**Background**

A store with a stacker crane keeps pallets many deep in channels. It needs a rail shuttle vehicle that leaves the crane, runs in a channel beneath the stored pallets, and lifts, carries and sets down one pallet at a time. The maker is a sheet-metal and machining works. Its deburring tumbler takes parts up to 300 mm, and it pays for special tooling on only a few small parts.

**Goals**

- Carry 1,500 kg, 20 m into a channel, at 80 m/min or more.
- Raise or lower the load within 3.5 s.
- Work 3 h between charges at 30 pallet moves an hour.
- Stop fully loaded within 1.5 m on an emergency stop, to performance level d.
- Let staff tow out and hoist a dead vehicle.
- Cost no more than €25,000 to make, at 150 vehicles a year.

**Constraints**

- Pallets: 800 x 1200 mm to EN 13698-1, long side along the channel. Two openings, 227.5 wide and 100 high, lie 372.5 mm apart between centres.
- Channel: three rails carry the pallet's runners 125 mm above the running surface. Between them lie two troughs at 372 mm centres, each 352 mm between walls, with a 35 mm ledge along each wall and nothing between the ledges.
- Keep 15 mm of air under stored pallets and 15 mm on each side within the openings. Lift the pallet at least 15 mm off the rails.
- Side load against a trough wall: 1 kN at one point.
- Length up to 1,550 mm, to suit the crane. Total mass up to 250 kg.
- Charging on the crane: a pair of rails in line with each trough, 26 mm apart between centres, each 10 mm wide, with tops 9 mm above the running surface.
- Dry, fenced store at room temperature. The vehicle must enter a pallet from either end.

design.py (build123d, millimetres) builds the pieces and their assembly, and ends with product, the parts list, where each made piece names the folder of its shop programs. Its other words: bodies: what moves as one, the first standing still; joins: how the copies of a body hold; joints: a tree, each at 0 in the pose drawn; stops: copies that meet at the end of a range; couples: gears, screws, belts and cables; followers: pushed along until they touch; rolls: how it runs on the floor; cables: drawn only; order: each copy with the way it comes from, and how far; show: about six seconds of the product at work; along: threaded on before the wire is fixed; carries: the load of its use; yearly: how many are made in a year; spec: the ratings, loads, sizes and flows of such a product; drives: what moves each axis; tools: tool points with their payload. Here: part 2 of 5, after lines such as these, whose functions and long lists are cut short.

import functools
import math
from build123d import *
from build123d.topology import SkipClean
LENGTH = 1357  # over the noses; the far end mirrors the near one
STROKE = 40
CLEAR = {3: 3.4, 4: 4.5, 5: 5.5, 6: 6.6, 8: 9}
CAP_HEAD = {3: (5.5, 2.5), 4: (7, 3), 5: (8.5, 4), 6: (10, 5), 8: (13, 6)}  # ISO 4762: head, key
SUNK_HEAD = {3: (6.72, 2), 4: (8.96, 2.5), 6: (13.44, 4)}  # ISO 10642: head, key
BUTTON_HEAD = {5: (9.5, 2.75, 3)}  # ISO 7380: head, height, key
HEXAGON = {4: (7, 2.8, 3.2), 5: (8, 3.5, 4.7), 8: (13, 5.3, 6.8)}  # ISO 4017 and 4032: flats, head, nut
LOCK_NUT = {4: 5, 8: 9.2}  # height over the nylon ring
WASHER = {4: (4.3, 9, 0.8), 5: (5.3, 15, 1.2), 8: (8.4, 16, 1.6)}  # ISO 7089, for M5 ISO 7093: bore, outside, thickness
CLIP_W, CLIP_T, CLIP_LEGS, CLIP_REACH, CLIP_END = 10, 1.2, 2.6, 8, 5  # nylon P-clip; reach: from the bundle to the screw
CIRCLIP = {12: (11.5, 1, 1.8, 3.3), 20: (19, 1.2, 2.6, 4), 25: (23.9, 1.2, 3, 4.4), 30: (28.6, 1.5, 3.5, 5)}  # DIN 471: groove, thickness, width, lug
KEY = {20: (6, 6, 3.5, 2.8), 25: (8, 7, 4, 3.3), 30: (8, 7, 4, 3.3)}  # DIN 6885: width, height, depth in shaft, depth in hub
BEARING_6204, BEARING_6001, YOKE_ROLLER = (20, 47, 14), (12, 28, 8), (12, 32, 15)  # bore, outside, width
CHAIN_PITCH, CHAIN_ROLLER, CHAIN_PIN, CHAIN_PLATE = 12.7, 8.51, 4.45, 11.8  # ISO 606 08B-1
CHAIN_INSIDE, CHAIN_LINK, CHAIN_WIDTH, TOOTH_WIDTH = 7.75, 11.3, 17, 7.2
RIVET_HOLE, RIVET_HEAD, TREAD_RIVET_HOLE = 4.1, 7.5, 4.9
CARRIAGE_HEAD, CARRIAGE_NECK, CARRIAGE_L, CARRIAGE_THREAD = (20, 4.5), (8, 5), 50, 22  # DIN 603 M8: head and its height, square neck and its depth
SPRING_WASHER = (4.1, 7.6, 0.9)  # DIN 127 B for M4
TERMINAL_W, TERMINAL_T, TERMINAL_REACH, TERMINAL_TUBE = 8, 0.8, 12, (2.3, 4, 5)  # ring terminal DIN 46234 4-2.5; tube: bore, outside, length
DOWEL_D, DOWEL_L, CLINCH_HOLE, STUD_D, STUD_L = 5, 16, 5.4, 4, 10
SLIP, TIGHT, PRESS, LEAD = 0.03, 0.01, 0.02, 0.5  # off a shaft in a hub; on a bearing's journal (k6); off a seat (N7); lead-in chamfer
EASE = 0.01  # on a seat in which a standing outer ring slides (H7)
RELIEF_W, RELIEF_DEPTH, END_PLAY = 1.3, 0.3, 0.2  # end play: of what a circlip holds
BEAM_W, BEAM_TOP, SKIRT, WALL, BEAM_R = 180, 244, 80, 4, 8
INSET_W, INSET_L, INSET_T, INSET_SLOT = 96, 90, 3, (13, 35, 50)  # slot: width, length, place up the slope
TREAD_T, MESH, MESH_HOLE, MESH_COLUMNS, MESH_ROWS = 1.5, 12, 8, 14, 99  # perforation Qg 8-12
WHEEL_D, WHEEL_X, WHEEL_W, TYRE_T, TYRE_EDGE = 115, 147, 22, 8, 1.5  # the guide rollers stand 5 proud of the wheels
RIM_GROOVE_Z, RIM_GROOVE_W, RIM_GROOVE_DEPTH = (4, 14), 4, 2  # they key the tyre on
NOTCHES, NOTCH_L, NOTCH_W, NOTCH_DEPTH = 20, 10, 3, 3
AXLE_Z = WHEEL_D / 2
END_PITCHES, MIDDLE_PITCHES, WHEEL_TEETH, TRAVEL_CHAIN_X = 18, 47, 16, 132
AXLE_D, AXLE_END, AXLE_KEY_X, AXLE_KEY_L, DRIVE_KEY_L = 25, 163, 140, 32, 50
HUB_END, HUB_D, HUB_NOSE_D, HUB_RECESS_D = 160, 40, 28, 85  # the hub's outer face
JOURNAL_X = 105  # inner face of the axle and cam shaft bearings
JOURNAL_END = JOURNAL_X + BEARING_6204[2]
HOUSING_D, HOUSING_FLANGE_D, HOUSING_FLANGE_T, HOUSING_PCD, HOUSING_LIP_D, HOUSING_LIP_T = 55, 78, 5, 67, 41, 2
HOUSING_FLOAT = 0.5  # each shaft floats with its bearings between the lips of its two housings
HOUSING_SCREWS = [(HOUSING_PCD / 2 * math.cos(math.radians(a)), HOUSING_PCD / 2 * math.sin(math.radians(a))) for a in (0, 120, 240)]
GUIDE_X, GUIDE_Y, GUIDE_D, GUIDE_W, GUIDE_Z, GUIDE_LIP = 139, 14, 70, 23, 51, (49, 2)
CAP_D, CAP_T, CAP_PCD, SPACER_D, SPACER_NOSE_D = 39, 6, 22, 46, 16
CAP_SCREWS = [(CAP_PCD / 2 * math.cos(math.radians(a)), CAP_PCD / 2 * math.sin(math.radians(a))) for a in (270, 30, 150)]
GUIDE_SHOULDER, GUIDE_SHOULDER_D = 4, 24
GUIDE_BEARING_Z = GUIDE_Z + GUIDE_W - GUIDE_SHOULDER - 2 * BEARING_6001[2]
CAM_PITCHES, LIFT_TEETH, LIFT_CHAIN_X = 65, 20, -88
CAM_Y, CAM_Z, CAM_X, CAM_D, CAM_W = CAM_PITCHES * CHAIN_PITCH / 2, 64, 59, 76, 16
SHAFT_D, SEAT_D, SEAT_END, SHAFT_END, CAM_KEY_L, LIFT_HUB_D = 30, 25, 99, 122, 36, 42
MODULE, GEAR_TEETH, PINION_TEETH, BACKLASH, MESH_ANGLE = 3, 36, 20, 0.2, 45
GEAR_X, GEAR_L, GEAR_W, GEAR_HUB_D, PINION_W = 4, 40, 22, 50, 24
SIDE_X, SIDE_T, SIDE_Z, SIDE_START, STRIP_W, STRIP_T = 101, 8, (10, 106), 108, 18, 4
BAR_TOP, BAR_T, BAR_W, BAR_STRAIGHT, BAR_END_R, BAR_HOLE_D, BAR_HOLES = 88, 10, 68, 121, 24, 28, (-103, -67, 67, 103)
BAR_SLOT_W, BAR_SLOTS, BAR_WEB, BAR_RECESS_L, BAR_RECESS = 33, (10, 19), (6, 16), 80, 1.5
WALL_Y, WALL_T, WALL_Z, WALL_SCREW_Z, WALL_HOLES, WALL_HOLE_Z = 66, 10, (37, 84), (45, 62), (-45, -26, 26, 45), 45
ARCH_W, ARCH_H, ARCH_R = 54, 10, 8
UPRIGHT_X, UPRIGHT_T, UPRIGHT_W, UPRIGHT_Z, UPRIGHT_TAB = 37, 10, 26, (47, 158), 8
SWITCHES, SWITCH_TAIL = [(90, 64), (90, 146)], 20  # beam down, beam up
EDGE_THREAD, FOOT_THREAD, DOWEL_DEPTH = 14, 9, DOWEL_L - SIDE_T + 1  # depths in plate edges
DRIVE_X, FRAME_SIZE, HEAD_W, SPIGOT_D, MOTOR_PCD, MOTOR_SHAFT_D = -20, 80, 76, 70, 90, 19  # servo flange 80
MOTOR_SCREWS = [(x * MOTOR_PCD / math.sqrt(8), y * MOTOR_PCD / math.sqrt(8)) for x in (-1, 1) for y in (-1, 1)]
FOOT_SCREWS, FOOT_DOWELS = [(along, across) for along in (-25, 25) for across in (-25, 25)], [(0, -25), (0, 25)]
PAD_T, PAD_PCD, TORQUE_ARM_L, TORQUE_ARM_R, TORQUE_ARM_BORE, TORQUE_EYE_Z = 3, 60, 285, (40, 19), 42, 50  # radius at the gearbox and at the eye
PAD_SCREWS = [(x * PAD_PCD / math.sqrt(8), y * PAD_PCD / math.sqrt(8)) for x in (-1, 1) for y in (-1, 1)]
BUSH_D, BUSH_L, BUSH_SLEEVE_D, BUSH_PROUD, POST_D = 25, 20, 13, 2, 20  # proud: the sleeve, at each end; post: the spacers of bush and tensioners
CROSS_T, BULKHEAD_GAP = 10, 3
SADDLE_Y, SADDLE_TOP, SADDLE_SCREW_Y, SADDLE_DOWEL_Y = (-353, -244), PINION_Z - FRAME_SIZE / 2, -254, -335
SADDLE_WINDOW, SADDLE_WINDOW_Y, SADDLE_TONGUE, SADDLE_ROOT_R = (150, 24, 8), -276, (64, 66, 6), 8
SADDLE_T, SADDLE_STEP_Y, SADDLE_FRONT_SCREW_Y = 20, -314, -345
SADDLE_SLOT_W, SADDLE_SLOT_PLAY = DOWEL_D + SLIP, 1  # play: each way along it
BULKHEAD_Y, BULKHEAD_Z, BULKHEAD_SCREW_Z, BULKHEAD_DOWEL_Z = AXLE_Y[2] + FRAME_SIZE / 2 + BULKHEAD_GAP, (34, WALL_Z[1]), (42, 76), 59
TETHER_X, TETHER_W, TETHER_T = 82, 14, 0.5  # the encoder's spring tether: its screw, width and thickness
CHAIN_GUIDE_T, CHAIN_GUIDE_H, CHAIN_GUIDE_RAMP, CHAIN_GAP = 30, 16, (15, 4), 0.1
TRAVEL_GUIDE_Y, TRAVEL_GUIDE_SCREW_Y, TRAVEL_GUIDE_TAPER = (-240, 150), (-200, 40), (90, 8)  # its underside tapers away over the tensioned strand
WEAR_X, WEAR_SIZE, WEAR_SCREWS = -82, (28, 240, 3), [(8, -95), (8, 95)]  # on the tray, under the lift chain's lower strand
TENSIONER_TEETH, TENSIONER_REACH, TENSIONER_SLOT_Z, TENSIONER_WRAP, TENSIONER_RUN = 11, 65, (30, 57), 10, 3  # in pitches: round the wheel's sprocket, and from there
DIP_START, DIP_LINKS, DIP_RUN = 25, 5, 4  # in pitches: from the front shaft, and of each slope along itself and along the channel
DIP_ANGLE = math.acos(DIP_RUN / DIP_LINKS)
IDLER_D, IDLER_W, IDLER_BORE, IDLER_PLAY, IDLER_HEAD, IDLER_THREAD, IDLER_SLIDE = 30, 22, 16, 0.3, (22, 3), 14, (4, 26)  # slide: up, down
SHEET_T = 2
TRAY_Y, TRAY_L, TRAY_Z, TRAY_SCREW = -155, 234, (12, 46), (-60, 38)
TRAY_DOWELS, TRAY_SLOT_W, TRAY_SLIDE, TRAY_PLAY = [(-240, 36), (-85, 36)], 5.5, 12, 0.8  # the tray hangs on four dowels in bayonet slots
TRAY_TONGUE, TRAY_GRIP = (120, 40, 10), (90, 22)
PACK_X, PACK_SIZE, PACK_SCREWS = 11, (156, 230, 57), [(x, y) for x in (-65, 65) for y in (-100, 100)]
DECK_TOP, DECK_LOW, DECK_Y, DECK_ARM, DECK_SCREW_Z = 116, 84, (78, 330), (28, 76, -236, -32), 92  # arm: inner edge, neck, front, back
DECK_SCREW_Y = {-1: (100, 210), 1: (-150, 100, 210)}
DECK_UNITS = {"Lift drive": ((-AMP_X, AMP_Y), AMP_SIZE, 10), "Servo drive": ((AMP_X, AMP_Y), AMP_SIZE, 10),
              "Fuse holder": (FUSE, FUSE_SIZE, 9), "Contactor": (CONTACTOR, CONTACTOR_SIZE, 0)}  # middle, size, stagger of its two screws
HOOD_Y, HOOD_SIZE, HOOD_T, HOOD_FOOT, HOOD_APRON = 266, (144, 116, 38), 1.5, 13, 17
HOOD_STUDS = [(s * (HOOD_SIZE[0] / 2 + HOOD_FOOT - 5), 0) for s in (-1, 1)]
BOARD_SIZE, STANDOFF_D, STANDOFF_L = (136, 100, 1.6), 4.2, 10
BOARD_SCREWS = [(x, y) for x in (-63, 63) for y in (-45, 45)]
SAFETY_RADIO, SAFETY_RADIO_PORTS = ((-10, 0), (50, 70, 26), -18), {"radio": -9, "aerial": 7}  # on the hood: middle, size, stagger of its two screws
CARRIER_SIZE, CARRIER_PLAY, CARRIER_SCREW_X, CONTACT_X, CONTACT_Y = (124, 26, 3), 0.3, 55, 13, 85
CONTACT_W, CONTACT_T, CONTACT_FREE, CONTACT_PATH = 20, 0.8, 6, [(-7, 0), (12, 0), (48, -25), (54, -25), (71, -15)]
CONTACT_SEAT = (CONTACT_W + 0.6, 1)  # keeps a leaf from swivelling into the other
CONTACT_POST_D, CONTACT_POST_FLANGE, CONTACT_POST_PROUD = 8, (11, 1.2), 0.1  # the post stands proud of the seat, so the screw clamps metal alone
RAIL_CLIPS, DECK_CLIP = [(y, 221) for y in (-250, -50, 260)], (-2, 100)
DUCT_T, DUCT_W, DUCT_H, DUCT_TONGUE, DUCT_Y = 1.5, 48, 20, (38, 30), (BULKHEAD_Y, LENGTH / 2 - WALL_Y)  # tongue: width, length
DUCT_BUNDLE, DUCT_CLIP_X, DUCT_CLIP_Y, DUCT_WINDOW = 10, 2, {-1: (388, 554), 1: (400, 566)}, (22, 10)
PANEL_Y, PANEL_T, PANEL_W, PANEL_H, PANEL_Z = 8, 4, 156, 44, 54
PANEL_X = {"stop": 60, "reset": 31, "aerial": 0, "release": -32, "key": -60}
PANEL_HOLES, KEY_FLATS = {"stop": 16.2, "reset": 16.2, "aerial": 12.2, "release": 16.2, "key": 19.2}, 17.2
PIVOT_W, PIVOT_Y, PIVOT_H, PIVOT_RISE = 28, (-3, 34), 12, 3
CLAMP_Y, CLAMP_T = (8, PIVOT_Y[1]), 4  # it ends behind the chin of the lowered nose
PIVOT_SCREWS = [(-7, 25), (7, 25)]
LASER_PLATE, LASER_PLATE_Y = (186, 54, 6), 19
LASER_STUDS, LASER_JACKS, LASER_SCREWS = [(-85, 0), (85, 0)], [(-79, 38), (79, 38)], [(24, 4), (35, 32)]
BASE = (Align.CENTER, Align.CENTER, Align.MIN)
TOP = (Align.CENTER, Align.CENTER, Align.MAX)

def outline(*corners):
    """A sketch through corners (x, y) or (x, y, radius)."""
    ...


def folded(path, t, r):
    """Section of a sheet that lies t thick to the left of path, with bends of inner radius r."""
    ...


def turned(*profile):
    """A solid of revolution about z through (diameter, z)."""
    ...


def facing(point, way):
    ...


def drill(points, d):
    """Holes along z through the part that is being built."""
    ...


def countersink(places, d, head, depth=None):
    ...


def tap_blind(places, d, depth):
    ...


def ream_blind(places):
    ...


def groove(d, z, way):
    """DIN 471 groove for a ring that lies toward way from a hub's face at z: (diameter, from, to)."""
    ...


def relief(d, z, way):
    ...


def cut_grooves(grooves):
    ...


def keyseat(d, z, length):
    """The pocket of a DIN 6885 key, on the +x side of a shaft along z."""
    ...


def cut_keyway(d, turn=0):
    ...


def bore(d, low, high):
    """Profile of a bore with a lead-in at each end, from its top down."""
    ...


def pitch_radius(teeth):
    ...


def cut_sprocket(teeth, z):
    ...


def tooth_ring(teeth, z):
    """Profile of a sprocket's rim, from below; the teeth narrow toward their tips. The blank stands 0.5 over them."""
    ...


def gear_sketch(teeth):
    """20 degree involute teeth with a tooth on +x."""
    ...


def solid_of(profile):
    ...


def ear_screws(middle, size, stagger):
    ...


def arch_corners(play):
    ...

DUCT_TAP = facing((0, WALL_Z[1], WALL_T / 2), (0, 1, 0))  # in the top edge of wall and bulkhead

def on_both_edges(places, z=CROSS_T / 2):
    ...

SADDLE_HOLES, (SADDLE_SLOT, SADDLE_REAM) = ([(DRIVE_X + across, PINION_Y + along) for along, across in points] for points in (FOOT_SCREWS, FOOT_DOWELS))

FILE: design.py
SADDLE_EDGE_TAPS = {8: on_both_edges([SADDLE_FRONT_SCREW_Y], SADDLE_T / 2), 6: on_both_edges([SADDLE_SCREW_Y], SADDLE_T - CROSS_T / 2)}
SADDLE_EDGE_REAMS = on_both_edges([SADDLE_DOWEL_Y], SADDLE_T - CROSS_T / 2)
TETHER_SCREW = (TETHER_X, AXLE_Z)


def saddle_sketch(stock=0):
    with BuildSketch() as saddle:
        with Locations((0, sum(SADDLE_Y) / 2)):
            Rectangle(2 * (SIDE_X + stock), SADDLE_Y[1] - SADDLE_Y[0])
        with Locations((DRIVE_X, SADDLE_Y[0])):
            RectangleRounded(*SADDLE_TONGUE)
        fillet(saddle.vertices().sort_by_distance((DRIVE_X, SADDLE_Y[0]))[:2], SADDLE_ROOT_R)
        with Locations((0, SADDLE_WINDOW_Y)):
            RectangleRounded(*SADDLE_WINDOW, mode=Mode.SUBTRACT)
    return saddle.sketch


def make_saddle():  # carries the lift gearbox
    with BuildPart() as saddle:
        extrude(saddle_sketch(), amount=SADDLE_T)
        with Locations((0, SADDLE_STEP_Y)):
            Box(2 * SIDE_X, SADDLE_Y[1] - SADDLE_STEP_Y, SADDLE_T - CROSS_T, align=(Align.CENTER, Align.MIN, Align.MIN), mode=Mode.SUBTRACT)
        drill(SADDLE_HOLES, CLEAR[6])
        drill([SADDLE_REAM], DOWEL_D)
        with BuildSketch(Plane.XY.offset(SADDLE_T)):
            with Locations(SADDLE_SLOT):
                SlotCenterToCenter(2 * SADDLE_SLOT_PLAY, SADDLE_SLOT_W)
        extrude(amount=-DOWEL_DEPTH, mode=Mode.SUBTRACT)
        for d, places in SADDLE_EDGE_TAPS.items():
            tap_blind(places, d, EDGE_THREAD)
        ream_blind(SADDLE_EDGE_REAMS)
    return saddle.part


def bulkhead_sketch(stock=0):
    with BuildSketch() as bulkhead:
        with Locations((0, sum(BULKHEAD_Z) / 2)):
            Rectangle(2 * (SIDE_X + stock), BULKHEAD_Z[1] - BULKHEAD_Z[0])
    return bulkhead.sketch


def make_bulkhead():  # braces the side plates, and holds the encoder's tether and the cable duct
    with BuildPart() as bulkhead:
        extrude(bulkhead_sketch(), amount=CROSS_T)
        drill([TETHER_SCREW], CLEAR[4])
        tap_blind(on_both_edges(BULKHEAD_SCREW_Z), 6, EDGE_THREAD)
        tap_blind([DUCT_TAP], 4, FOOT_THREAD)
        ream_blind(on_both_edges([BULKHEAD_DOWEL_Z]))
    return bulkhead.part


ARM_EYE = (TORQUE_ARM_L, TORQUE_EYE_Z - AXLE_Z)


def torque_arm_sketch():
    (hub, eye), reach = TORQUE_ARM_R, Vector(ARM_EYE)
    left, right = (reach.normalized().rotate(Axis.Z, s * math.degrees(math.acos((hub - eye) / reach.length))) for s in (1, -1))
    with BuildSketch() as arm:
        with BuildLine():
            ThreePointArc(left * hub, -reach.normalized() * hub, right * hub)
            Line(right * hub, reach + right * eye)
            ThreePointArc(reach + right * eye, reach + reach.normalized() * eye, reach + left * eye)
            Line(reach + left * eye, left * hub)
        make_face()
        Circle(TORQUE_ARM_BORE / 2, mode=Mode.SUBTRACT)
    return arm.sketch


def make_torque_arm():
    with BuildPart() as arm:
        extrude(torque_arm_sketch(), amount=CROSS_T)
        drill([ARM_EYE], BUSH_D - PRESS)
        countersink([(x, y, CROSS_T) for x, y in PAD_SCREWS], CLEAR[6], SUNK_HEAD[6][0])
    return arm.part


PAD_X = DRIVE_X - HEAD_W / 2 - PAD_T
TORQUE_SPACER_L = SIDE_X + PAD_X - BUSH_L - BUSH_PROUD


def make_torque_spacer():
    with BuildPart() as spacer:
        Cylinder(POST_D / 2, TORQUE_SPACER_L, align=BASE)
        drill([(0, 0)], WASHER[8][0])
    return spacer.part


def make_control_panel():
    top, half = BAR_TOP - BAR_T, PANEL_W / 2
    with BuildPart(mode=Mode.PRIVATE) as key_hole:
        Cylinder(PANEL_HOLES["key"] / 2, 3 * PANEL_T)
        Box(KEY_FLATS, PANEL_H, 3 * PANEL_T, mode=Mode.INTERSECT)
    with BuildPart() as panel:
        extrude(outline((-half, top - PANEL_H, 8), (half, top - PANEL_H, 8), (half, top), (-half, top)), amount=PANEL_T)
        for name in ("stop", "reset", "aerial", "release"):
            drill([(PANEL_X[name], PANEL_Z)], PANEL_HOLES[name])
        add(Pos(PANEL_X["key"], PANEL_Z) * key_hole.part, mode=Mode.SUBTRACT)
    return panel.part


# ================================================================ running gear
HOUSING_LOW, HOUSING_SEAT = 0.5 - SIDE_T, JOURNAL_END - SIDE_X - SIDE_T + HOUSING_FLOAT
HOUSING_TOP = HOUSING_SEAT + HOUSING_LIP_T
HOUSING_PILOT = [(HOUSING_D - SLIP - 2 * LEAD, HOUSING_LOW), (HOUSING_D - SLIP, HOUSING_LOW + LEAD), (HOUSING_D - SLIP, 0), (HOUSING_FLANGE_D - 2 * LEAD, 0), (HOUSING_FLANGE_D, LEAD)]
HOUSING_FRONT = [(HOUSING_D - 2 * LEAD, HOUSING_TOP), (HOUSING_D, HOUSING_TOP - LEAD), (HOUSING_D, HOUSING_FLANGE_T), (HOUSING_FLANGE_D - 2 * LEAD, HOUSING_FLANGE_T), (HOUSING_FLANGE_D, HOUSING_FLANGE_T - LEAD)]
HOUSING_BORE = [(BEARING_6204[1] + 2 * LEAD, HOUSING_LOW), (BEARING_6204[1] + EASE, HOUSING_LOW + LEAD), (BEARING_6204[1] + EASE, HOUSING_SEAT), (HOUSING_LIP_D, HOUSING_SEAT), (HOUSING_LIP_D, HOUSING_TOP)]
HOUSING_GROOVES = [relief(HOUSING_D, 0, -1)]


def make_bearing_housing():  # seat of a 6204, H7
    with BuildPart() as housing:
        add(turned(*HOUSING_PILOT, *HOUSING_FRONT[::-1], *HOUSING_BORE[::-1]))
        cut_grooves(HOUSING_GROOVES)
        drill(HOUSING_SCREWS, CLEAR[5])
    return housing.part


JOURNAL_D = BEARING_6204[0]
AXLE_PROFILE = [(JOURNAL_D - SLIP - 2 * LEAD, AXLE_END), (JOURNAL_D - SLIP, AXLE_END - LEAD), (JOURNAL_D - SLIP, JOURNAL_END), (JOURNAL_D + TIGHT, JOURNAL_END), (JOURNAL_D + TIGHT, JOURNAL_X),
                (AXLE_D - SLIP - 2 * LEAD, JOURNAL_X), (AXLE_D - SLIP, JOURNAL_X - LEAD)]
AXLE_GROOVES = [groove(JOURNAL_D, HUB_END, 1), relief(JOURNAL_D, JOURNAL_X, 1)]
AXLE_SEATS = [(JOURNAL_D + TIGHT, JOURNAL_X, JOURNAL_END), (JOURNAL_D - SLIP, JOURNAL_END, AXLE_END)]
AXLE_KEYS = [(JOURNAL_D, s * AXLE_KEY_X, AXLE_KEY_L) for s in (-1, 1)]
DRIVE_KEY, OUTPUT_END = (AXLE_D, DRIVE_X, DRIVE_KEY_L), HEAD_W / 2 + 2
DRIVE_GROOVES = [groove(AXLE_D, DRIVE_X + s * OUTPUT_END, s) for s in (-1, 1)]


def shaft(profile, grooves, keys, middle_grooves=()):
    """A shaft along z whose two ends are alike."""
    with BuildPart() as part:
        add(solid_of(profile + [(d, -z) for d, z in profile[::-1]]))
        cut_grooves([*grooves, *[(root, -high, -low) for root, low, high in grooves], *middle_grooves])
        add([keyseat(*key) for key in keys], mode=Mode.SUBTRACT)
    return part.part


def make_axle():
    return shaft(AXLE_PROFILE, AXLE_GROOVES, AXLE_KEYS)


def make_drive_axle():
    return shaft(AXLE_PROFILE, AXLE_GROOVES, AXLE_KEYS + [DRIVE_KEY], DRIVE_GROOVES)


RIM_D = WHEEL_D - 2 * TYRE_T
HUB_LOW, HUB_FLOOR, HUB_TEETH_Z = JOURNAL_END - WHEEL_X, HUB_END - WHEEL_X, TRAVEL_CHAIN_X - WHEEL_X
HUB_NOSE = [(HUB_NOSE_D, HUB_LOW), (HUB_NOSE_D, HUB_LOW + 1), (HUB_D - 4, HUB_LOW + 4), (HUB_D - 4, HUB_TEETH_Z - TOOTH_WIDTH / 2)]
HUB_NECK = [(HUB_D, HUB_TEETH_Z + TOOTH_WIDTH / 2), (HUB_D, 0)]
HUB_RECESS = [(HUB_RECESS_D + 2, WHEEL_W), (HUB_RECESS_D, WHEEL_W - 1), (HUB_RECESS_D, HUB_FLOOR)]
RIM_GROOVES = [(RIM_D - 2 * RIM_GROOVE_DEPTH, z, z + RIM_GROOVE_W) for z in RIM_GROOVE_Z]
RIM = [(RIM_D, 0), *[point for root, low, high in RIM_GROOVES for point in ((RIM_D, low), (root, low), (root, high), (RIM_D, high))], (RIM_D, WHEEL_W)]


def make_wheel_hub():
    """Rim and sprocket in one; the rim's inner face is z = 0. The rim is grooved, knurled, left unplated and primed for the tyre."""
    with BuildPart() as hub:
        add(turned(*HUB_NOSE, *tooth_ring(WHEEL_TEETH, HUB_TEETH_Z), *HUB_NECK, *RIM, *HUB_RECESS, *bore(JOURNAL_D, HUB_LOW, HUB_FLOOR)))
        cut_sprocket(WHEEL_TEETH, HUB_TEETH_Z)
        cut_keyway(JOURNAL_D)
    return hub.part


def make_tyre():
    with BuildPart() as tyre:
        add(turned(*RIM[::-1], (WHEEL_D - 2 * TYRE_EDGE, 0), (WHEEL_D, TYRE_EDGE), (WHEEL_D, WHEEL_W - TYRE_EDGE), (WHEEL_D - 2 * TYRE_EDGE, WHEEL_W)))
        for z, turn in ((0, 0), (WHEEL_W, 180 / NOTCHES)):
            with BuildPart(mode=Mode.PRIVATE) as notch:
                with BuildSketch(Plane((WHEEL_D / 2 - NOTCH_DEPTH, 0, z), x_dir=(0, 0, 1), z_dir=(1, 0, 0))):
                    SlotOverall(2 * NOTCH_L, NOTCH_W)
                extrude(amount=NOTCH_DEPTH + 1)
            with PolarLocations(0, NOTCHES, turn):
                add(notch.part, mode=Mode.SUBTRACT)
    return tyre.part


GUIDE_PIN_D, GUIDE_PIN_GRIP = BEARING_6001[0] - SLIP, BAR_TOP - GUIDE_BEARING_Z
GUIDE_PIN_PROFILE = [(GUIDE_PIN_D - 2 * LEAD, -GUIDE_PIN_GRIP - 2.5), (GUIDE_PIN_D, -GUIDE_PIN_GRIP - 2), (GUIDE_PIN_D, 0), (CAP_D, 0), (CAP_D, CAP_T - LEAD), (CAP_D - 2 * LEAD, CAP_T)]
GUIDE_PIN_GROOVES = [groove(BEARING_6001[0], -GUIDE_PIN_GRIP, -1), relief(BEARING_6001[0], 0, -1)]


def make_guide_pin():
    with BuildPart() as pin:
        add(solid_of(GUIDE_PIN_PROFILE))
        cut_grooves(GUIDE_PIN_GROOVES)
        countersink([(x, y, CAP_T) for x, y in CAP_SCREWS], CLEAR[4], SUNK_HEAD[4][0])
    return pin.part


SPACER_T, SPACER_L = BAR_TOP - BAR_T - GUIDE_Z - GUIDE_W - 0.5, BAR_TOP - BAR_T - GUIDE_BEARING_Z - 2 * BEARING_6001[2]
SPACER_PROFILE = [(SPACER_NOSE_D, SPACER_L), (SPACER_NOSE_D, SPACER_T), (SPACER_D - 2 * LEAD, SPACER_T), (SPACER_D, SPACER_T - LEAD), (SPACER_D, 0)]
SPACER_BORE_D = BEARING_6001[0] + 0.2


def make_guide_spacer():
    with BuildPart() as spacer:
        add(turned(*SPACER_PROFILE, (SPACER_BORE_D, 0), (SPACER_BORE_D, SPACER_L)))
    return spacer.part


GUIDE_RIM_D = GUIDE_D - 2 * TYRE_T
GUIDE_RIM = [(GUIDE_LIP[0], 0), (GUIDE_LIP[0], GUIDE_LIP[1]), (GUIDE_RIM_D, GUIDE_LIP[1]), (GUIDE_RIM_D, GUIDE_W - GUIDE_LIP[1]), (GUIDE_LIP[0], GUIDE_W - GUIDE_LIP[1]), (GUIDE_LIP[0], GUIDE_W)]
GUIDE_BORE = [(BEARING_6001[1] + 2 * LEAD, 0), (BEARING_6001[1] - PRESS, LEAD), (BEARING_6001[1] - PRESS, GUIDE_W - GUIDE_SHOULDER), (GUIDE_SHOULDER_D, GUIDE_W - GUIDE_SHOULDER), (GUIDE_SHOULDER_D, GUIDE_W)]


def make_guide_hub():  # seat of two 6001
    with BuildPart() as hub:
        add(turned(*GUIDE_RIM, *GUIDE_BORE[::-1]))
    return hub.part


def make_guide_tyre():
    with BuildPart() as tyre:
        add(turned(*GUIDE_RIM, (GUIDE_D, GUIDE_W), (GUIDE_D, 0)))
        fillet(tyre.edges().filter_by(GeomType.CIRCLE).sort_by(SortBy.RADIUS)[-2:], 2.5)
    return tyre.part


GUIDE_MIDDLE = sum(TRAVEL_GUIDE_Y) / 2
GUIDE_HOLES = [(y - GUIDE_MIDDLE, -CHAIN_GUIDE_H / 2) for y in TRAVEL_GUIDE_SCREW_Y]


def chain_guide_sketch():
    half, (ramp, drop), (taper, tip) = TRAVEL_GUIDE_Y[1] - GUIDE_MIDDLE, CHAIN_GUIDE_RAMP, TRAVEL_GUIDE_TAPER
    return outline((-half, -CHAIN_GUIDE_H, 3), (half - taper, -CHAIN_GUIDE_H), (half, -tip), (half, -drop), (half - ramp, 0), (ramp - half, 0), (-half, -drop))


def make_travel_chain_guide():
    """Carries the upper strand of the middle chain."""
    with BuildPart() as guide:
        extrude(chain_guide_sketch(), amount=CHAIN_GUIDE_T)
        drill(GUIDE_HOLES, CLEAR[5])
    return guide.part


def make_lift_chain_guide():
    with BuildPart() as guide:
        with BuildSketch():
            RectangleRounded(*WEAR_SIZE[:2], 3)
        extrude(amount=WEAR_SIZE[2])
        drill(WEAR_SCREWS, CLEAR[4])
    return guide.part


TENSIONER_SEAT, SPIGOT_L = TRAVEL_CHAIN_X - BEARING_6001[2] / 2 - SIDE_X - SIDE_T, BEARING_6001[2]
TENSIONER_SPACER = [(GUIDE_PIN_D - 2 * LEAD, TENSIONER_SEAT + SPIGOT_L), (GUIDE_PIN_D, TENSIONER_SEAT + SPIGOT_L - LEAD), (GUIDE_PIN_D, TENSIONER_SEAT),
                    (SPACER_NOSE_D, TENSIONER_SEAT), (POST_D, TENSIONER_SEAT - 2), (POST_D, 0)]


def make_tensioner_spacer():
    """The nut clamps it against the side plate. Its spigot ends flush with the sprocket's inner ring, so the washer lies on both."""
    with BuildPart() as spacer:
        add(solid_of(TENSIONER_SPACER))
        drill([(0, 0)], WASHER[8][0])
    return spacer.part


IDLER_SHANK_D, IDLER_SHANK_L = IDLER_BORE - 0.1, IDLER_W + 2 * IDLER_PLAY
IDLER_STUD = [(IDLER_SHANK_D - 2 * LEAD, 0), (IDLER_SHANK_D, LEAD), (IDLER_SHANK_D, IDLER_SHANK_L), (IDLER_HEAD[0], IDLER_SHANK_L), (IDLER_HEAD[0], IDLER_SHANK_L + IDLER_HEAD[1])]
IDLER_HOLE = bore(IDLER_BORE, 0, IDLER_W)[:2] + [(IDLER_BORE, 0)]


def make_idler_stud():
    with BuildPart() as stud:
        add(solid_of(IDLER_STUD))
        tap_blind([facing((0, 0, 0), (0, 0, -1))], 8, IDLER_THREAD)
    return stud.part


def make_idler_roller():
    with BuildPart() as roller:
        add(turned((IDLER_D, 0), (IDLER_D, IDLER_W), *IDLER_HOLE))
    return roller.part


# ================================================================ lift
SHAFT_PROFILE = [(JOURNAL_D + TIGHT - 2 * LEAD, SHAFT_END), (JOURNAL_D + TIGHT, SHAFT_END - LEAD), (JOURNAL_D + TIGHT, JOURNAL_X), (SEAT_D - SLIP - 2 * LEAD, JOURNAL_X), (SEAT_D - SLIP, JOURNAL_X - LEAD),
                 (SEAT_D - SLIP, CAM_X), (SHAFT_D - SLIP - 2 * LEAD, CAM_X), (SHAFT_D - SLIP, CAM_X - LEAD)]
SHAFT_GROOVES = [groove(JOURNAL_D, JOURNAL_END, 1), relief(JOURNAL_D, JOURNAL_X, 1), groove(SEAT_D, SEAT_END, 1)]
SHAFT_SEATS = [(JOURNAL_D + TIGHT, JOURNAL_X, SHAFT_END), (SEAT_D - SLIP, CAM_X, JOURNAL_X)]
SHAFT_KEYS = [(SEAT_D, s * (CAM_X + SEAT_END) / 2, CAM_KEY_L) for s in (-1, 1)]
GEAR_KEY = (SHAFT_D, GEAR_X + GEAR_L / 2, CAM_KEY_L)
GEAR_GROOVES = [groove(SHAFT_D, GEAR_X, -1), groove(SHAFT_D, GEAR_X + GEAR_L, 1)]


def make_cam_shaft():
    return shaft(SHAFT_PROFILE, SHAFT_GROOVES, SHAFT_KEYS)


def make_gear_shaft():
    return shaft(SHAFT_PROFILE, SHAFT_GROOVES, SHAFT_KEYS + [GEAR_KEY], GEAR_GROOVES)


def round_keyway(d):
    """From the axis out, width and corner radius; round corners bear the quench."""
    return d / 2 + KEY[d][3], KEY[d][0], 0.5


def cut_hardened_bore(d, length):
    with BuildPart(mode=Mode.PRIVATE) as tool:
        add(solid_of(bore(d, 0, length)))
        with BuildSketch():
            RectangleRounded(*round_keyway(d), align=(Align.MIN, Align.CENTER))
        extrude(amount=length)
    add(tool.part, mode=Mode.SUBTRACT)


def make_cam():
    with BuildPart() as cam:
        with Locations((STROKE / 2, 0)):
            Cylinder(CAM_D / 2, CAM_W, align=BASE)
        chamfer(cam.edges().filter_by(GeomType.CIRCLE), LEAD)
        cut_hardened_bore(SEAT_D, CAM_W)
    return cam.part


LIFT_HUB_L = SEAT_END - CAM_X - CAM_W
LIFT_TEETH_Z = -LIFT_CHAIN_X - CAM_X - CAM_W
LIFT_HUB_BACK = [(LIFT_HUB_D - 7, 0), (LIFT_HUB_D - 7, 3.5), (LIFT_HUB_D, 7)]  # clears the cam roller's pin
LIFT_HUB_FRONT = [(LIFT_HUB_D, LIFT_HUB_L - LEAD), (LIFT_HUB_D - 2 * LEAD, LIFT_HUB_L)]
LIFT_SPROCKET_BACK, LIFT_SPROCKET_FRONT = [*LIFT_HUB_BACK, (LIFT_HUB_D, LIFT_TEETH_Z - TOOTH_WIDTH / 2)], [(LIFT_HUB_D, LIFT_TEETH_Z + TOOTH_WIDTH / 2), *LIFT_HUB_FRONT]


def make_cam_spacer():
    with BuildPart() as spacer:
        add(turned(*LIFT_HUB_BACK, *LIFT_HUB_FRONT, *bore(SEAT_D, 0, LIFT_HUB_L)))
        cut_keyway(SEAT_D)
    return spacer.part


def make_lift_sprocket():
    with BuildPart() as sprocket:
        add(turned(*LIFT_SPROCKET_BACK, *tooth_ring(LIFT_TEETH, LIFT_TEETH_Z), *LIFT_SPROCKET_FRONT, *bore(SEAT_D, 0, LIFT_HUB_L)))
        cut_sprocket(LIFT_TEETH, LIFT_TEETH_Z)
        cut_keyway(SEAT_D)
    return sprocket.part


GEAR_HUB = [(GEAR_HUB_D - 2 * LEAD, 0), (GEAR_HUB_D, LEAD), (GEAR_HUB_D, GEAR_L - GEAR_W)]


def make_lift_gear():
    with BuildPart() as gear:
        add(solid_of(GEAR_HUB))
        extrude(Pos(0, 0, GEAR_L - GEAR_W) * gear_sketch(GEAR_TEETH), amount=GEAR_W)
        cut_hardened_bore(SHAFT_D, GEAR_L)
    return gear.part


def make_pinion():
    with BuildPart() as pinion:
        extrude(gear_sketch(PINION_TEETH), amount=PINION_W)
        cut_hardened_bore(SEAT_D, PINION_W)
    return pinion.part


# ================================================================ carriers of the electrics
WEAR_NUTS = [(WEAR_X + x, TRAY_Y + y) for x, y in WEAR_SCREWS]


def make_battery_tray():
    """With its one screw out it still hangs on the dowels; pushed back by its grip, it drops off them."""
    (low, high), front = TRAY_Z, TRAY_Y - TRAY_L / 2
    with BuildPart() as tray:
        with BuildSketch(Plane.XZ.offset(-TRAY_Y)):
            add(folded([(TRAY_PLAY - SIDE_X, high), (TRAY_PLAY - SIDE_X, low), (SIDE_X, low), (SIDE_X, high)], SHEET_T, SHEET_T))
        extrude(amount=TRAY_L / 2, both=True)
        with BuildSketch(Plane.XY.offset(low)):
            with Locations((0, front)):
                RectangleRounded(TRAY_TONGUE[0], 2 * TRAY_TONGUE[1], TRAY_TONGUE[2])
            with Locations((0, front - TRAY_TONGUE[1] / 2)):
                SlotOverall(*TRAY_GRIP, mode=Mode.SUBTRACT)
        extrude(amount=SHEET_T)
        with BuildSketch(Plane.YZ):
            for y, z in TRAY_DOWELS:
                with Locations((y - TRAY_SLIDE / 2, z + (DOWEL_D - TRAY_SLOT_W) / 2)):
                    SlotCenterToCenter(TRAY_SLIDE, TRAY_SLOT_W)
                with Locations((y - TRAY_SLIDE, high + (DOWEL_D - TRAY_SLOT_W) / 2)):
                    SlotCenterToCenter(2 * (high - z), TRAY_SLOT_W, rotation=90)
        extrude(amount=SIDE_X, both=True, mode=Mode.SUBTRACT)
        drill([(PACK_X + x, TRAY_Y + y, low) for x, y in PACK_SCREWS], CLEAR[5])
        drill([(x, y, low) for x, y in WEAR_NUTS], CLINCH_HOLE)
        with Locations(facing((SIDE_X, *TRAY_SCREW), (1, 0, 0))):
            Hole(CLINCH_HOLE / 2, SHEET_T + 1)
    return tray.part


UNIT_SCREWS = [p for unit in DECK_UNITS.values() for p in ear_screws(*unit)]
DECK_NUTS = UNIT_SCREWS + [DECK_CLIP]

def make_deck():
    inner, neck, front, back = DECK_ARM
    with BuildPart() as deck:
        with BuildSketch(Plane.XZ.offset(-DECK_Y[1])):
            add(folded([(SIDE_X, DECK_LOW), (SIDE_X, DECK_TOP), (-SIDE_X, DECK_TOP), (-SIDE_X, DECK_LOW)], SHEET_T, SHEET_T))
        extrude(amount=DECK_Y[1] - front)
        opening = outline((-SIDE_X - 1, front - 1), (inner, front - 1), (inner, back, 6), (neck, back, 8), (neck, DECK_Y[0], 8), (-SIDE_X - 1, DECK_Y[0]))
        extrude(opening, amount=DECK_TOP, mode=Mode.SUBTRACT)  # for the lift motor and the cables
        drill([(x, y, DECK_TOP) for x, y in DECK_NUTS], CLINCH_HOLE)
        drill([(x, HOOD_Y + y, DECK_TOP) for x, y in BOARD_SCREWS], STANDOFF_D)
        drill([(x, HOOD_Y + y, DECK_TOP) for x, y in HOOD_STUDS], STUD_D)
        drill([facing((0, y, DECK_SCREW_Z), (1, 0, 0)) for y in DECK_SCREW_Y[1]], CLINCH_HOLE)
    return deck.part


DUCT_MIDDLE, DUCT_FLOOR = sum(DUCT_Y) / 2, WALL_Z[1] + DUCT_T
DUCT_SCREWS = [(0, DUCT_Y[0] + CROSS_T / 2), (0, DUCT_Y[1] - WALL_T / 2)]
DUCT_NUTS = {s: [(s * DUCT_CLIP_X, y) for y in places] for s, places in DUCT_CLIP_Y.items()}
SWITCH_TURN_X = UPRIGHT_X - SWITCH_TAIL - 10  # where the cable of a lift switch turns toward the duct


def make_cable_duct():
    half, low, length = DUCT_W / 2, WALL_Z[1], DUCT_Y[1] - DUCT_Y[0]
    with BuildPart() as duct:
        with BuildSketch(Plane.XZ.offset(-DUCT_MIDDLE)):
            add(folded([(-half, low + DUCT_H), (-half, low), (half, low), (half, low + DUCT_H)], DUCT_T, DUCT_T))
        extrude(amount=length / 2 - DUCT_TONGUE[1], both=True)
        with BuildSketch(Plane.XY.offset(low)):
            with Locations((0, DUCT_MIDDLE)):
                RectangleRounded(DUCT_TONGUE[0], length, 3)
        extrude(amount=DUCT_T)
        with BuildSketch(Plane.XY.offset(low)):
            with Locations((-SWITCH_TURN_X, LENGTH / 2 - SWITCHES[0][0] - 2)):
                SlotOverall(*DUCT_WINDOW, rotation=90)
            with Locations(DUCT_SCREWS[1]):
                SlotCenterToCenter(1.5, CLEAR[4], rotation=90)
        extrude(amount=DUCT_T, mode=Mode.SUBTRACT)
        drill([(*DUCT_SCREWS[0], low)], CLEAR[4])
        drill([(x, y, low) for points in DUCT_NUTS.values() for x, y in points], CLINCH_HOLE)
    return duct.part


def make_control_hood():
    (width, length, height), t = HOOD_SIZE, HOOD_T
    half, foot = width / 2, width / 2 + HOOD_FOOT
    with BuildPart() as hood:
        with BuildSketch(Plane.XZ):
            add(folded([(foot, t), (half, t), (half, height), (-half, height), (-half, t), (-foot, t)], t, t))
        extrude(amount=length / 2 - 3 * t, both=True)
        with BuildSketch(Plane.YZ):  # aprons over the plugs
            add(folded([(length / 2, height - HOOD_APRON), (length / 2, height), (-length / 2, height), (-length / 2, height - HOOD_APRON)], t, t))
        extrude(amount=half - 3 * t, both=True)
        drill(HOOD_STUDS, CLEAR[4])
        drill(ear_screws(*SAFETY_RADIO), CLINCH_HOLE)
    return hood.part


def make_control_board():
    with BuildPart() as board:
        with BuildSketch():
            Rectangle(*BOARD_SIZE[:2])
        extrude(amount=BOARD_SIZE[2])
        drill(BOARD_SCREWS, 3.2)
    return board.part


def contact_carrier_sketch():
    half, low = CARRIER_SIZE[0] / 2, WALL_Z[0] - CARRIER_SIZE[2]
    left, *top, right = arch_corners(CARRIER_PLAY)
    width, depth = CONTACT_SEAT
    seats = [(x + side * width / 2, low + up * depth) for x in (CONTACT_X, -CONTACT_X) for side, up in ((1, 0), (1, 1), (-1, 1), (-1, 0))]
    return outline((half, low), *seats, (-half, low), (-half, WALL_Z[0]), left, *top, right, (half, WALL_Z[0]))


CARRIER_HOLES, CARRIER_POSTS = [(s * CARRIER_SCREW_X, WALL_T / 2) for s in (-1, 1)], [(s * CONTACT_X, CONTACT_Y - WALL_Y) for s in (-1, 1)]


def make_contact_carrier():
    with BuildPart() as carrier:
        extrude(contact_carrier_sketch(), amount=-CARRIER_SIZE[1], dir=(0, 0, 1))
        for points, d in ((CARRIER_HOLES, CLEAR[4]), (CARRIER_POSTS, CONTACT_POST_D)):
            drill([facing((x, WALL_Z[0], -y), (0, 1, 0)) for x, y in points], d)
    return carrier.part


CARRIER_TOP, LEAF_Z = WALL_Z[0] + ARCH_H - CARRIER_PLAY, WALL_Z[0] - CARRIER_SIZE[2] + CONTACT_SEAT[1] - CONTACT_POST_PROUD
POST_SHANK_D, POST_FOOT, TERMINAL_Z = CONTACT_POST_D + 0.08, LEAF_Z - CARRIER_TOP, CARRIER_TOP + CONTACT_POST_FLANGE[1]
POST_PROFILE = [(POST_SHANK_D - 0.6, POST_FOOT), (POST_SHANK_D, POST_FOOT + LEAD), (POST_SHANK_D, 0), (CONTACT_POST_FLANGE[0], 0), CONTACT_POST_FLANGE]


def make_contact_post():
    """Tinned brass, pressed into the carrier. It takes the current from the leaf under it to the ring terminal on its flange."""
    with BuildPart() as post:
        add(solid_of(POST_PROFILE))
        drill([(0, 0)], CLEAR[4])
    return post.part


def make_charging_contact():
    """A leaf as it sits on the crane's charging rail; off the rail it springs down by CONTACT_FREE degrees."""
    with BuildPart() as leaf:
        with BuildSketch(Plane.YZ):
            add(folded(CONTACT_PATH[::-1], CONTACT_T, 2))
        extrude(amount=CONTACT_W / 2, both=True)
        drill([(0, 0)], CLEAR[4])
    return leaf.part


# ================================================================ mount of the distance sensor
def pivot_plate(thickness, span=PIVOT_Y, radius=0):
    with BuildPart() as plate:
        extrude(outline(*[(x * PIVOT_W / 2, span[k], *[radius][:radius > 0]) for x, k in ((-1, 0), (1, 0), (1, 1), (-1, 1))]), amount=thickness)
        drill(PIVOT_SCREWS, CLEAR[4])
    return plate.part


def make_pivot_block():
    return pivot_plate(PIVOT_H)


def make_clamp_plate():
    return pivot_plate(CLAMP_T, CLAMP_Y, 2)


PIVOT_SADDLE_H, PIVOT_GAP = BAR_T + PIVOT_RISE - 0.5, (BAR_WEB[1] - BAR_WEB[0] + 0.4, BAR_T - BAR_RECESS - 0.5)


def make_pivot_saddle():
    """Straddles the web between the crossbar's slots."""
    with BuildPart() as saddle:
        add(pivot_plate(PIVOT_SADDLE_H))
        with Locations((0, sum(BAR_WEB) / 2)):
            Box(PIVOT_W, *PIVOT_GAP, align=BASE, mode=Mode.SUBTRACT)
    return saddle.part


def make_laser_plate():
    with BuildPart() as plate:
        with BuildSketch():
            with Locations((0, LASER_PLATE_Y)):
                RectangleRounded(*LASER_PLATE[:2], 3)
        extrude(amount=LASER_PLATE[2])
        drill(LASER_STUDS, CLEAR[5])
        drill(LASER_JACKS, 5)
        drill(LASER_SCREWS, CLEAR[4])
        drill(PIVOT_SCREWS, 4)
    return plate.part


# ================================================================ standard parts
def cut_socket(key, top, depth):
    with BuildPart(mode=Mode.PRIVATE) as socket:
        with BuildSketch(Plane.XY.offset(top)):
            RegularPolygon(key / 2, 6, major_radius=False)
        extrude(amount=-depth)
    add(socket.part, mode=Mode.SUBTRACT)


def make_cap_screw(d, length):
    head, key = CAP_HEAD[d]
    with BuildPart() as screw:
        add(solid_of([(d, -length), (d, 0), (head, 0), (head, 0.9 * d), (head - 0.2 * d, d)]))
        cut_socket(key, d, 0.55 * d)
    return screw.part


def make_sunk_screw(d, length):
    head, key = SUNK_HEAD[d]
    with BuildPart() as screw:
        add(solid_of([(d, -length), (d, (d - head) / 2), (head, 0)]))
        cut_socket(key, 0, 0.44 * d)
    return screw.part


def make_button_screw(d, length):
    head, height, key = BUTTON_HEAD[d]
    with BuildPart() as screw:
        with BuildSketch(Plane.XZ):
            with BuildLine():
                Polyline((0.2 * head, height), (0, height), (0, -length), (d / 2, -length), (d / 2, 0), (head / 2, 0), (head / 2, 0.15 * height))
                RadiusArc((head / 2, 0.15 * height), (0.2 * head, height), -0.55 * head)
            make_face()
        revolve(axis=Axis.Z)
        cut_socket(key, height, 0.6 * height)
    return screw.part


def hexagon(flats, height):
    with BuildPart() as prism:
        with BuildSketch():
            RegularPolygon(flats / 2, 6, major_radius=False)
        extrude(amount=height)
        add(solid_of([(flats, 0), (1.2 * flats, 0.06 * flats), (1.2 * flats, height - 0.06 * flats), (flats, height)]), mode=Mode.INTERSECT)
    return prism.part


def make_bolt(d, length):
    with BuildPart() as bolt:
        add(hexagon(*HEXAGON[d][:2]))
        Cylinder(d / 2, length, align=TOP)
    return bolt.part


def make_carriage_bolt():
    (head, height), (neck, depth) = CARRIAGE_HEAD, CARRIAGE_NECK
    with BuildPart() as bolt:
        with BuildSketch(Plane.XZ):
            with BuildLine():
                Polyline((0, height), (0, -CARRIAGE_L), (neck / 2, -CARRIAGE_L), (neck / 2, 0), (head / 2, 0))
                RadiusArc((head / 2, 0), (0, height), -(head**2 / 4 + height**2) / (2 * height))
            make_face()
        revolve(axis=Axis.Z)
        Box(neck, neck, depth, align=TOP)
    return bolt.part


def make_nut(d, flats, height):
    with BuildPart() as nut:
        add(hexagon(flats, height))
        drill([(0, 0)], d)
    return nut.part


def make_lock_nut(d):
    flats, _, height = HEXAGON[d]
    with BuildPart() as nut:
        add([hexagon(flats, height), solid_of([(0.94 * flats, height), (0.8 * flats, LOCK_NUT[d])])])
        drill([(0, 0)], d)
    return nut.part


def make_washer(d):
    hole, outside, t = WASHER[d]
    return turned((hole, 0), (outside, 0), (outside, t), (hole, t))


def make_spring_washer():
    hole, outside, t = SPRING_WASHER
    with BuildPart() as washer:
        add(turned((hole, 0), (outside, 0), (outside, t), (hole, t)))
        Box(outside, 0.3, 4 * t, rotation=(30, 0, 0), align=(Align.MIN, Align.CENTER, Align.CENTER), mode=Mode.SUBTRACT)
    return washer.part


def make_ring_terminal():
    """Its wire leaves along +y."""
    inside, tube, length = TERMINAL_TUBE
    with BuildPart() as terminal:
        Cylinder(TERMINAL_W / 2, TERMINAL_T, align=BASE)
        Box(tube - 1, TERMINAL_REACH - length + 1, TERMINAL_T, align=(Align.CENTER, Align.MIN, Align.MIN))
        with Locations(facing((0, TERMINAL_REACH, tube / 2), (0, 1, 0))):
            Cylinder(tube / 2, length, align=TOP)
            Cylinder(inside / 2, length - 1.5, align=TOP, mode=Mode.SUBTRACT)
        drill([(0, 0)], WASHER[4][0])
    return terminal.part


def make_p_clip(d):
    """Round a bundle of diameter d that runs along y; the screw is at +x."""
    screw, axis = d / 2 + CLIP_REACH, d / 2 + CLIP_T
    with BuildPart() as clip:
        with BuildSketch(Plane.XZ):
            Rectangle(screw + CLIP_END, CLIP_LEGS, align=Align.MIN)
            with Locations((0, axis)):
                Circle(axis)
                Circle(d / 2, mode=Mode.SUBTRACT)
        extrude(amount=CLIP_W / 2, both=True)
        fillet(clip.edges().filter_by(Axis.Z).group_by(Axis.X)[-1], 0.4 * CLIP_W)
        drill([(screw, 0)], 4.4)
    return clip.part


def make_set_screw():
    with BuildPart() as screw:
        Cylinder(2, 6, align=TOP)
        cut_socket(2, 0, 2)
    return screw.part


def make_dowel():
    return solid_of([(DOWEL_D - 1, 0), (DOWEL_D, 0.8), (DOWEL_D, DOWEL_L - 0.8), (DOWEL_D - 1, DOWEL_L)])


def make_standoff():
    return turned((3, 0), (STANDOFF_D, 0), (STANDOFF_D, STANDOFF_L), (3, STANDOFF_L))


def make_clinch_nut():
    return turned((4, -0.9), (CLINCH_HOLE, -0.9), (CLINCH_HOLE, 0), (7.9, 0), (7.9, 2), (4, 2))


def make_clinch_stud():
    return solid_of([(STUD_D, 0), (STUD_D, STUD_L - LEAD), (STUD_D - 2 * LEAD, STUD_L)])


BUSH_SHELL_D = BUSH_D - 2


def make_bush_sleeve():
    return turned((8.2, -BUSH_PROUD), (BUSH_SLEEVE_D, -BUSH_PROUD), (BUSH_SLEEVE_D, BUSH_L + BUSH_PROUD), (8.2, BUSH_L + BUSH_PROUD))


def make_bush_rubber():
    return turned((BUSH_SLEEVE_D, -0.5), (BUSH_SHELL_D, 0.5), (BUSH_SHELL_D, BUSH_L - 0.5), (BUSH_SLEEVE_D, BUSH_L + 0.5))


def make_bush_shell():
    return turned((BUSH_SHELL_D, 0), (BUSH_D - 2 * LEAD, 0), (BUSH_D, LEAD), (BUSH_D, BUSH_L - LEAD), (BUSH_D - 2 * LEAD, BUSH_L), (BUSH_SHELL_D, BUSH_L))


def make_weld_stud():
    return solid_of([(6.5, 0), (6.5, -1), (5, -1), (5, -30)])


def blind_rivet(d, grip, head):
    """As set, with the stub of its mandrel; head: its profile from the shank inward."""
    return turned((0, -1), (0, -grip - d), (1.1 * d, -grip - d), (1.45 * d, -grip - 0.4 * d), (d + 0.3, -grip), (d, -grip), *head, (0.55 * d, -1))


def make_inset_rivet():
    return blind_rivet(4, WALL + INSET_T, [(4, (4 - RIVET_HEAD) / 2), (RIVET_HEAD, 0), (2.2, 0)])


def make_tread_rivet():
    return blind_rivet(4.8, WALL + TREAD_T, [(4.8, 0), (14, 0), (14, 0.6), (10, 1.4), (5, 1.8), (2.64, 1.8)])


def make_circlip(d):
    root, t, width, lug = CIRCLIP[d]
    with BuildPart() as ring:
        with BuildSketch(Plane.XY.offset(END_PLAY)):
            with Locations((0, 0.2 * width)):
                Circle(root / 2 + 0.8 * width)
            Rectangle(11, root / 2 + lug, align=(Align.CENTER, Align.MAX))
            Circle(root / 2 + lug, mode=Mode.INTERSECT)
            Circle(root / 2, mode=Mode.SUBTRACT)
            Rectangle(3.4, root, align=(Align.CENTER, Align.MAX), mode=Mode.SUBTRACT)
            with Locations(*[(x, -math.sqrt((root / 2 + lug / 2) ** 2 - x**2)) for x in (-3.6, 3.6)]):
                Circle(0.85, mode=Mode.SUBTRACT)
        extrude(amount=t)
    return ring.part


def make_key(d, length):
    with BuildPart() as key:
        with BuildSketch():
            SlotOverall(length, KEY[d][0])
        extrude(amount=KEY[d][1])
        chamfer(key.edges().filter_by(Axis.Z, reverse=True), 0.3)
    return key.part


def race_diameter(bearing):
    return round(bearing[0] + 0.32 * (bearing[1] - bearing[0]), 1)


def make_inner_ring(bearing):
    d, _, width = bearing
    return turned((race_diameter(bearing), 0), (race_diameter(bearing), width), *bore(d, 0, width))


def make_outer_ring(bearing, inset=0):
    """With its balls and seals."""
    _, outside, width = bearing
    race, low, high = race_diameter(bearing) + 0.1, inset, width - inset
    seal = outside - 0.3 * (outside - race)
    return turned((race, low + 0.4), (seal, low + 0.4), (seal, low), (outside - 1, low), (outside, low + 0.5), (outside, high - 0.5), (outside - 1, high), (seal, high), (seal, high - 0.4), (race, high - 0.4))


def make_tensioner_sprocket():  # with its bearing's outer ring
    ring, middle = make_outer_ring(BEARING_6001), BEARING_6001[2] / 2
    rim, seat = tooth_ring(TENSIONER_TEETH, middle), BEARING_6001[1]
    with BuildPart() as sprocket:
        add([ring, turned((seat, rim[0][1]), *rim, (seat, rim[-1][1]))])
        cut_sprocket(TENSIONER_TEETH, middle)
    return sprocket.part


def taut_pins(teeth, pitches):
    """The pins of a chain round sprockets at the origin and that many pitches along x, clockwise from the top of the first."""
    r, centres = pitch_radius(teeth), pitches * CHAIN_PITCH
    half = [Vector(k * CHAIN_PITCH - centres / 2, r) for k in range(pitches)] + [Vector(centres / 2, 0) + Vector(0, r).rotate(Axis.Z, -k * 360 / teeth) for k in range(teeth // 2)]
    return [Vector(centres / 2, 0) + p * s for s in (1, -1) for p in half]


def lift_chain_pins():
    pins, end = taut_pins(LIFT_TEETH, CAM_PITCHES), DIP_START + 2 * DIP_RUN + 1
    slope = lambda way, k: Vector(way * math.cos(DIP_ANGLE), -math.sin(DIP_ANGLE)) * (k * CHAIN_PITCH)
    pins[DIP_START + 1:end] = [pins[DIP_START] + slope(1, k + 1) for k in range(DIP_LINKS)] + [pins[end] + slope(-1, DIP_LINKS - k) for k in range(DIP_LINKS)]
    return pins


@functools.cache
def travel_chain(pitches):
    """The pins of a chain that is one pitch longer than a taut one, and the place of the tensioner that takes this up."""
    taut, r, half = taut_pins(WHEEL_TEETH, pitches), pitch_radius(TENSIONER_TEETH), WHEEL_TEETH // 2
    wrap = [Vector(pitches * CHAIN_PITCH, 0) + taut[0].rotate(Axis.Z, -k * 360 / WHEEL_TEETH) for k in range(TENSIONER_WRAP + 1)]
    climb, links, foot = TENSIONER_RUN * CHAIN_PITCH, pitches + half - TENSIONER_WRAP - TENSIONER_RUN, taut[-half]
    low, high = (z - AXLE_Z for z in TENSIONER_SLOT_Z)
    while high - low > 1e-6:  # the tensioner rises until the long run is taut
        centre = Vector(pitches * CHAIN_PITCH - TENSIONER_REACH, (low + high) / 2)
        gap = wrap[-1] - centre
        spoke = (gap.normalized() * r).rotate(Axis.Z, math.degrees(math.acos((gap.length**2 + r**2 - climb**2) / (2 * gap.length * r))))
        on, off = centre + spoke, centre + spoke.rotate(Axis.Z, 360 / TENSIONER_TEETH)
        low, high = (centre.Y, high) if (foot - off).length < links * CHAIN_PITCH else (low, centre.Y)
    run = lambda a, b, count: [a + (b - a) * (k / count) for k in range(1, count + 1)]
    pins = [*taut[:pitches], *wrap, *run(wrap[-1], on, TENSIONER_RUN), off, *run(off, foot, links), *taut[1 - half:]]
    return pins, Location(centre, (0, 0, math.degrees(math.atan2(spoke.Y, spoke.X))))


def link_sketch(z):
    with BuildSketch(Plane.XY.offset(z)) as plate:
        SlotCenterToCenter(CHAIN_PITCH, CHAIN_PLATE)
        with Locations((0, 11), (0, -11)):
            Circle(CHAIN_PITCH / 2, mode=Mode.SUBTRACT)
    return plate.sketch


def make_chain(pins):
    """An odd number of pins ends in an offset link."""
    ends = [(-CHAIN_PITCH / 2, 0), (CHAIN_PITCH / 2, 0)]
    with BuildPart() as inner:
        for z in (-CHAIN_LINK / 2, CHAIN_INSIDE / 2):
            extrude(link_sketch(z), amount=(CHAIN_LINK - CHAIN_INSIDE) / 2)
        with Locations(*ends):
            Cylinder(CHAIN_ROLLER / 2, CHAIN_INSIDE)
        drill(ends, CHAIN_PIN + 0.08)
    with BuildPart() as outer:
        for z in (-CHAIN_LINK / 2 - 1.6, CHAIN_LINK / 2 + 0.05):
            extrude(link_sketch(z), amount=1.55)
        with Locations(*ends):
            Cylinder(CHAIN_PIN / 2, CHAIN_WIDTH)
    with BuildPart() as offset_link:
        add([split(inner.part, Plane.YZ, Keep.BOTTOM, mode=Mode.PRIVATE), split(outer.part, Plane.YZ, Keep.TOP, mode=Mode.PRIVATE)])
        with Locations(*[(0, 0, s * CHAIN_LINK / 2) for s in (-1, 1)]):
            Box(0.8, CHAIN_ROLLER, 3.2)  # its cranks
    links = [(inner, outer)[k % 2] for k in range(len(pins) // 2 * 2)] + [offset_link] * (len(pins) % 2)
    places = [Location((p + q) / 2, (0, 0, math.degrees(math.atan2(q.Y - p.Y, q.X - p.X)))) for p, q in zip(pins, pins[1:] + pins[:1])]
    return Part(Compound([link.part.solid().moved(place) for link, place in zip(links, places)]).wrapped)


# ================================================================ bought drives
INPUT = Rot(0, 90, 0)  # a gearbox's output lies along z and its input along x
COUPLING_L, MOTOR_SHAFT_L, OUTPUT_HUB_D, CROWN_D = 36, 32, 40, 58
PINION_X = GEAR_X + GEAR_L - PINION_W


def square_flange(z, thickness):
    with BuildPart() as flange:
        with BuildSketch(Plane.XY.offset(z)):
            RectangleRounded(FRAME_SIZE, FRAME_SIZE, 8)
        extrude(amount=thickness)
    return flange.part


def gearbox_taps(length, foot):
    """Tapped holes as (d, depth, mouth, way out)."""
    mounting = [(6, 14, (along, -FRAME_SIZE / 2, across), (0, -1, 0)) for along, across in FOOT_SCREWS] if foot else [(6, 17, (x, y, HEAD_W / 2 + PAD_T), (0, 0, 1)) for x, y in PAD_SCREWS]
    return mounting + [(5, 13, (length, y, z), (1, 0, 0)) for y, z in MOTOR_SCREWS]


def cut_taps(taps):
    for d, depth, mouth, way in taps:
        with Locations(facing(mouth, way)):
            Cylinder(d / 2, depth, align=TOP, mode=Mode.SUBTRACT)


def make_gearbox(length, foot):
    """Bevel head, planetary barrel and motor flange. It stands on its foot, or has a pad for a torque arm."""
    flange = square_flange(length - 22, 22)
    with BuildPart() as case:
        Box(FRAME_SIZE, FRAME_SIZE, HEAD_W)
        chamfer(case.edges().filter_by(Axis.Z), 5)
        if not foot:
            Cylinder(HEAD_W / 2, HEAD_W / 2 + PAD_T, align=BASE)
        add([INPUT * solid_of([(HEAD_W - 2, FRAME_SIZE / 2), (HEAD_W - 2, length - 22)]), INPUT * flange])
        add(solid_of([(OUTPUT_HUB_D + 0.06, -HEAD_W), (OUTPUT_HUB_D + 0.06, -20.1), (CROWN_D + 2, -20.1), (CROWN_D + 2, 20.1), (OUTPUT_HUB_D + 0.06, 20.1), (OUTPUT_HUB_D + 0.06, HEAD_W)]), mode=Mode.SUBTRACT)
        add(INPUT * solid_of([(16.06, 0), (16.06, length - COUPLING_L - 5.1), (34.06, length - COUPLING_L - 5.1), (34.06, length - 4), (SPIGOT_D + 0.04, length - 4), (SPIGOT_D + 0.04, length)]), mode=Mode.SUBTRACT)
        cut_taps(gearbox_taps(length, foot))
        if foot:
            cut_taps([(DOWEL_D - PRESS, DOWEL_DEPTH, (along, -FRAME_SIZE / 2, across), (0, -1, 0)) for along, across in FOOT_DOWELS])
    return case.part


def make_gearbox_input(length):
    """The motor's keyed shaft sits in its coupling."""
    with BuildPart() as shaft_in:
        add(turned((0, CROWN_D / 2 + 0.5), (16, CROWN_D / 2 + 0.5), (16, length - COUPLING_L - 5), (34, length - COUPLING_L - 5), (34, length - 5),
                   (MOTOR_SHAFT_D, length - 5), (MOTOR_SHAFT_D, length - MOTOR_SHAFT_L), (0, length - MOTOR_SHAFT_L)))
        with Locations((0, 0, length)):
            Box(MOTOR_SHAFT_D / 2 + 2.8, 6, MOTOR_SHAFT_L, align=(Align.MIN, Align.CENTER, Align.MAX), mode=Mode.SUBTRACT)
    return shaft_in.part


def output_hub():
    return [(OUTPUT_HUB_D, -OUTPUT_END), (OUTPUT_HUB_D, -20), (CROWN_D, -20), (CROWN_D, 20), (OUTPUT_HUB_D, 20), (OUTPUT_HUB_D, OUTPUT_END)]


def make_hollow_output():
    with BuildPart() as hub:
        add(turned(*output_hub(), *bore(AXLE_D, -OUTPUT_END, OUTPUT_END)))
        cut_keyway(AXLE_D, 90)
    return hub.part


def make_keyed_output():
    start = PINION_X - DRIVE_X
    with BuildPart() as output:
        add(solid_of([*output_hub(), (SEAT_D - SLIP, start), (SEAT_D - SLIP, start + PINION_W + 2.5), (SEAT_D - 1, start + PINION_W + 3)]))
        cut_grooves([groove(SEAT_D, start + PINION_W, 1)])
        with Locations((0, SEAT_D / 2 - KEY[SEAT_D][2], start)):
            Box(*KEY[SEAT_D][:2], PINION_W, align=(Align.CENTER, Align.MIN, Align.MIN))  # a square-ended key, DIN 6885 B
    return output.part


SOCKET_L, SOCKET_D, POWER_SOCKET, ENCODER_SOCKET, BRAKE_SOCKET = 8, 12, (FRAME_SIZE / 2 + 10, 36), 15, 33
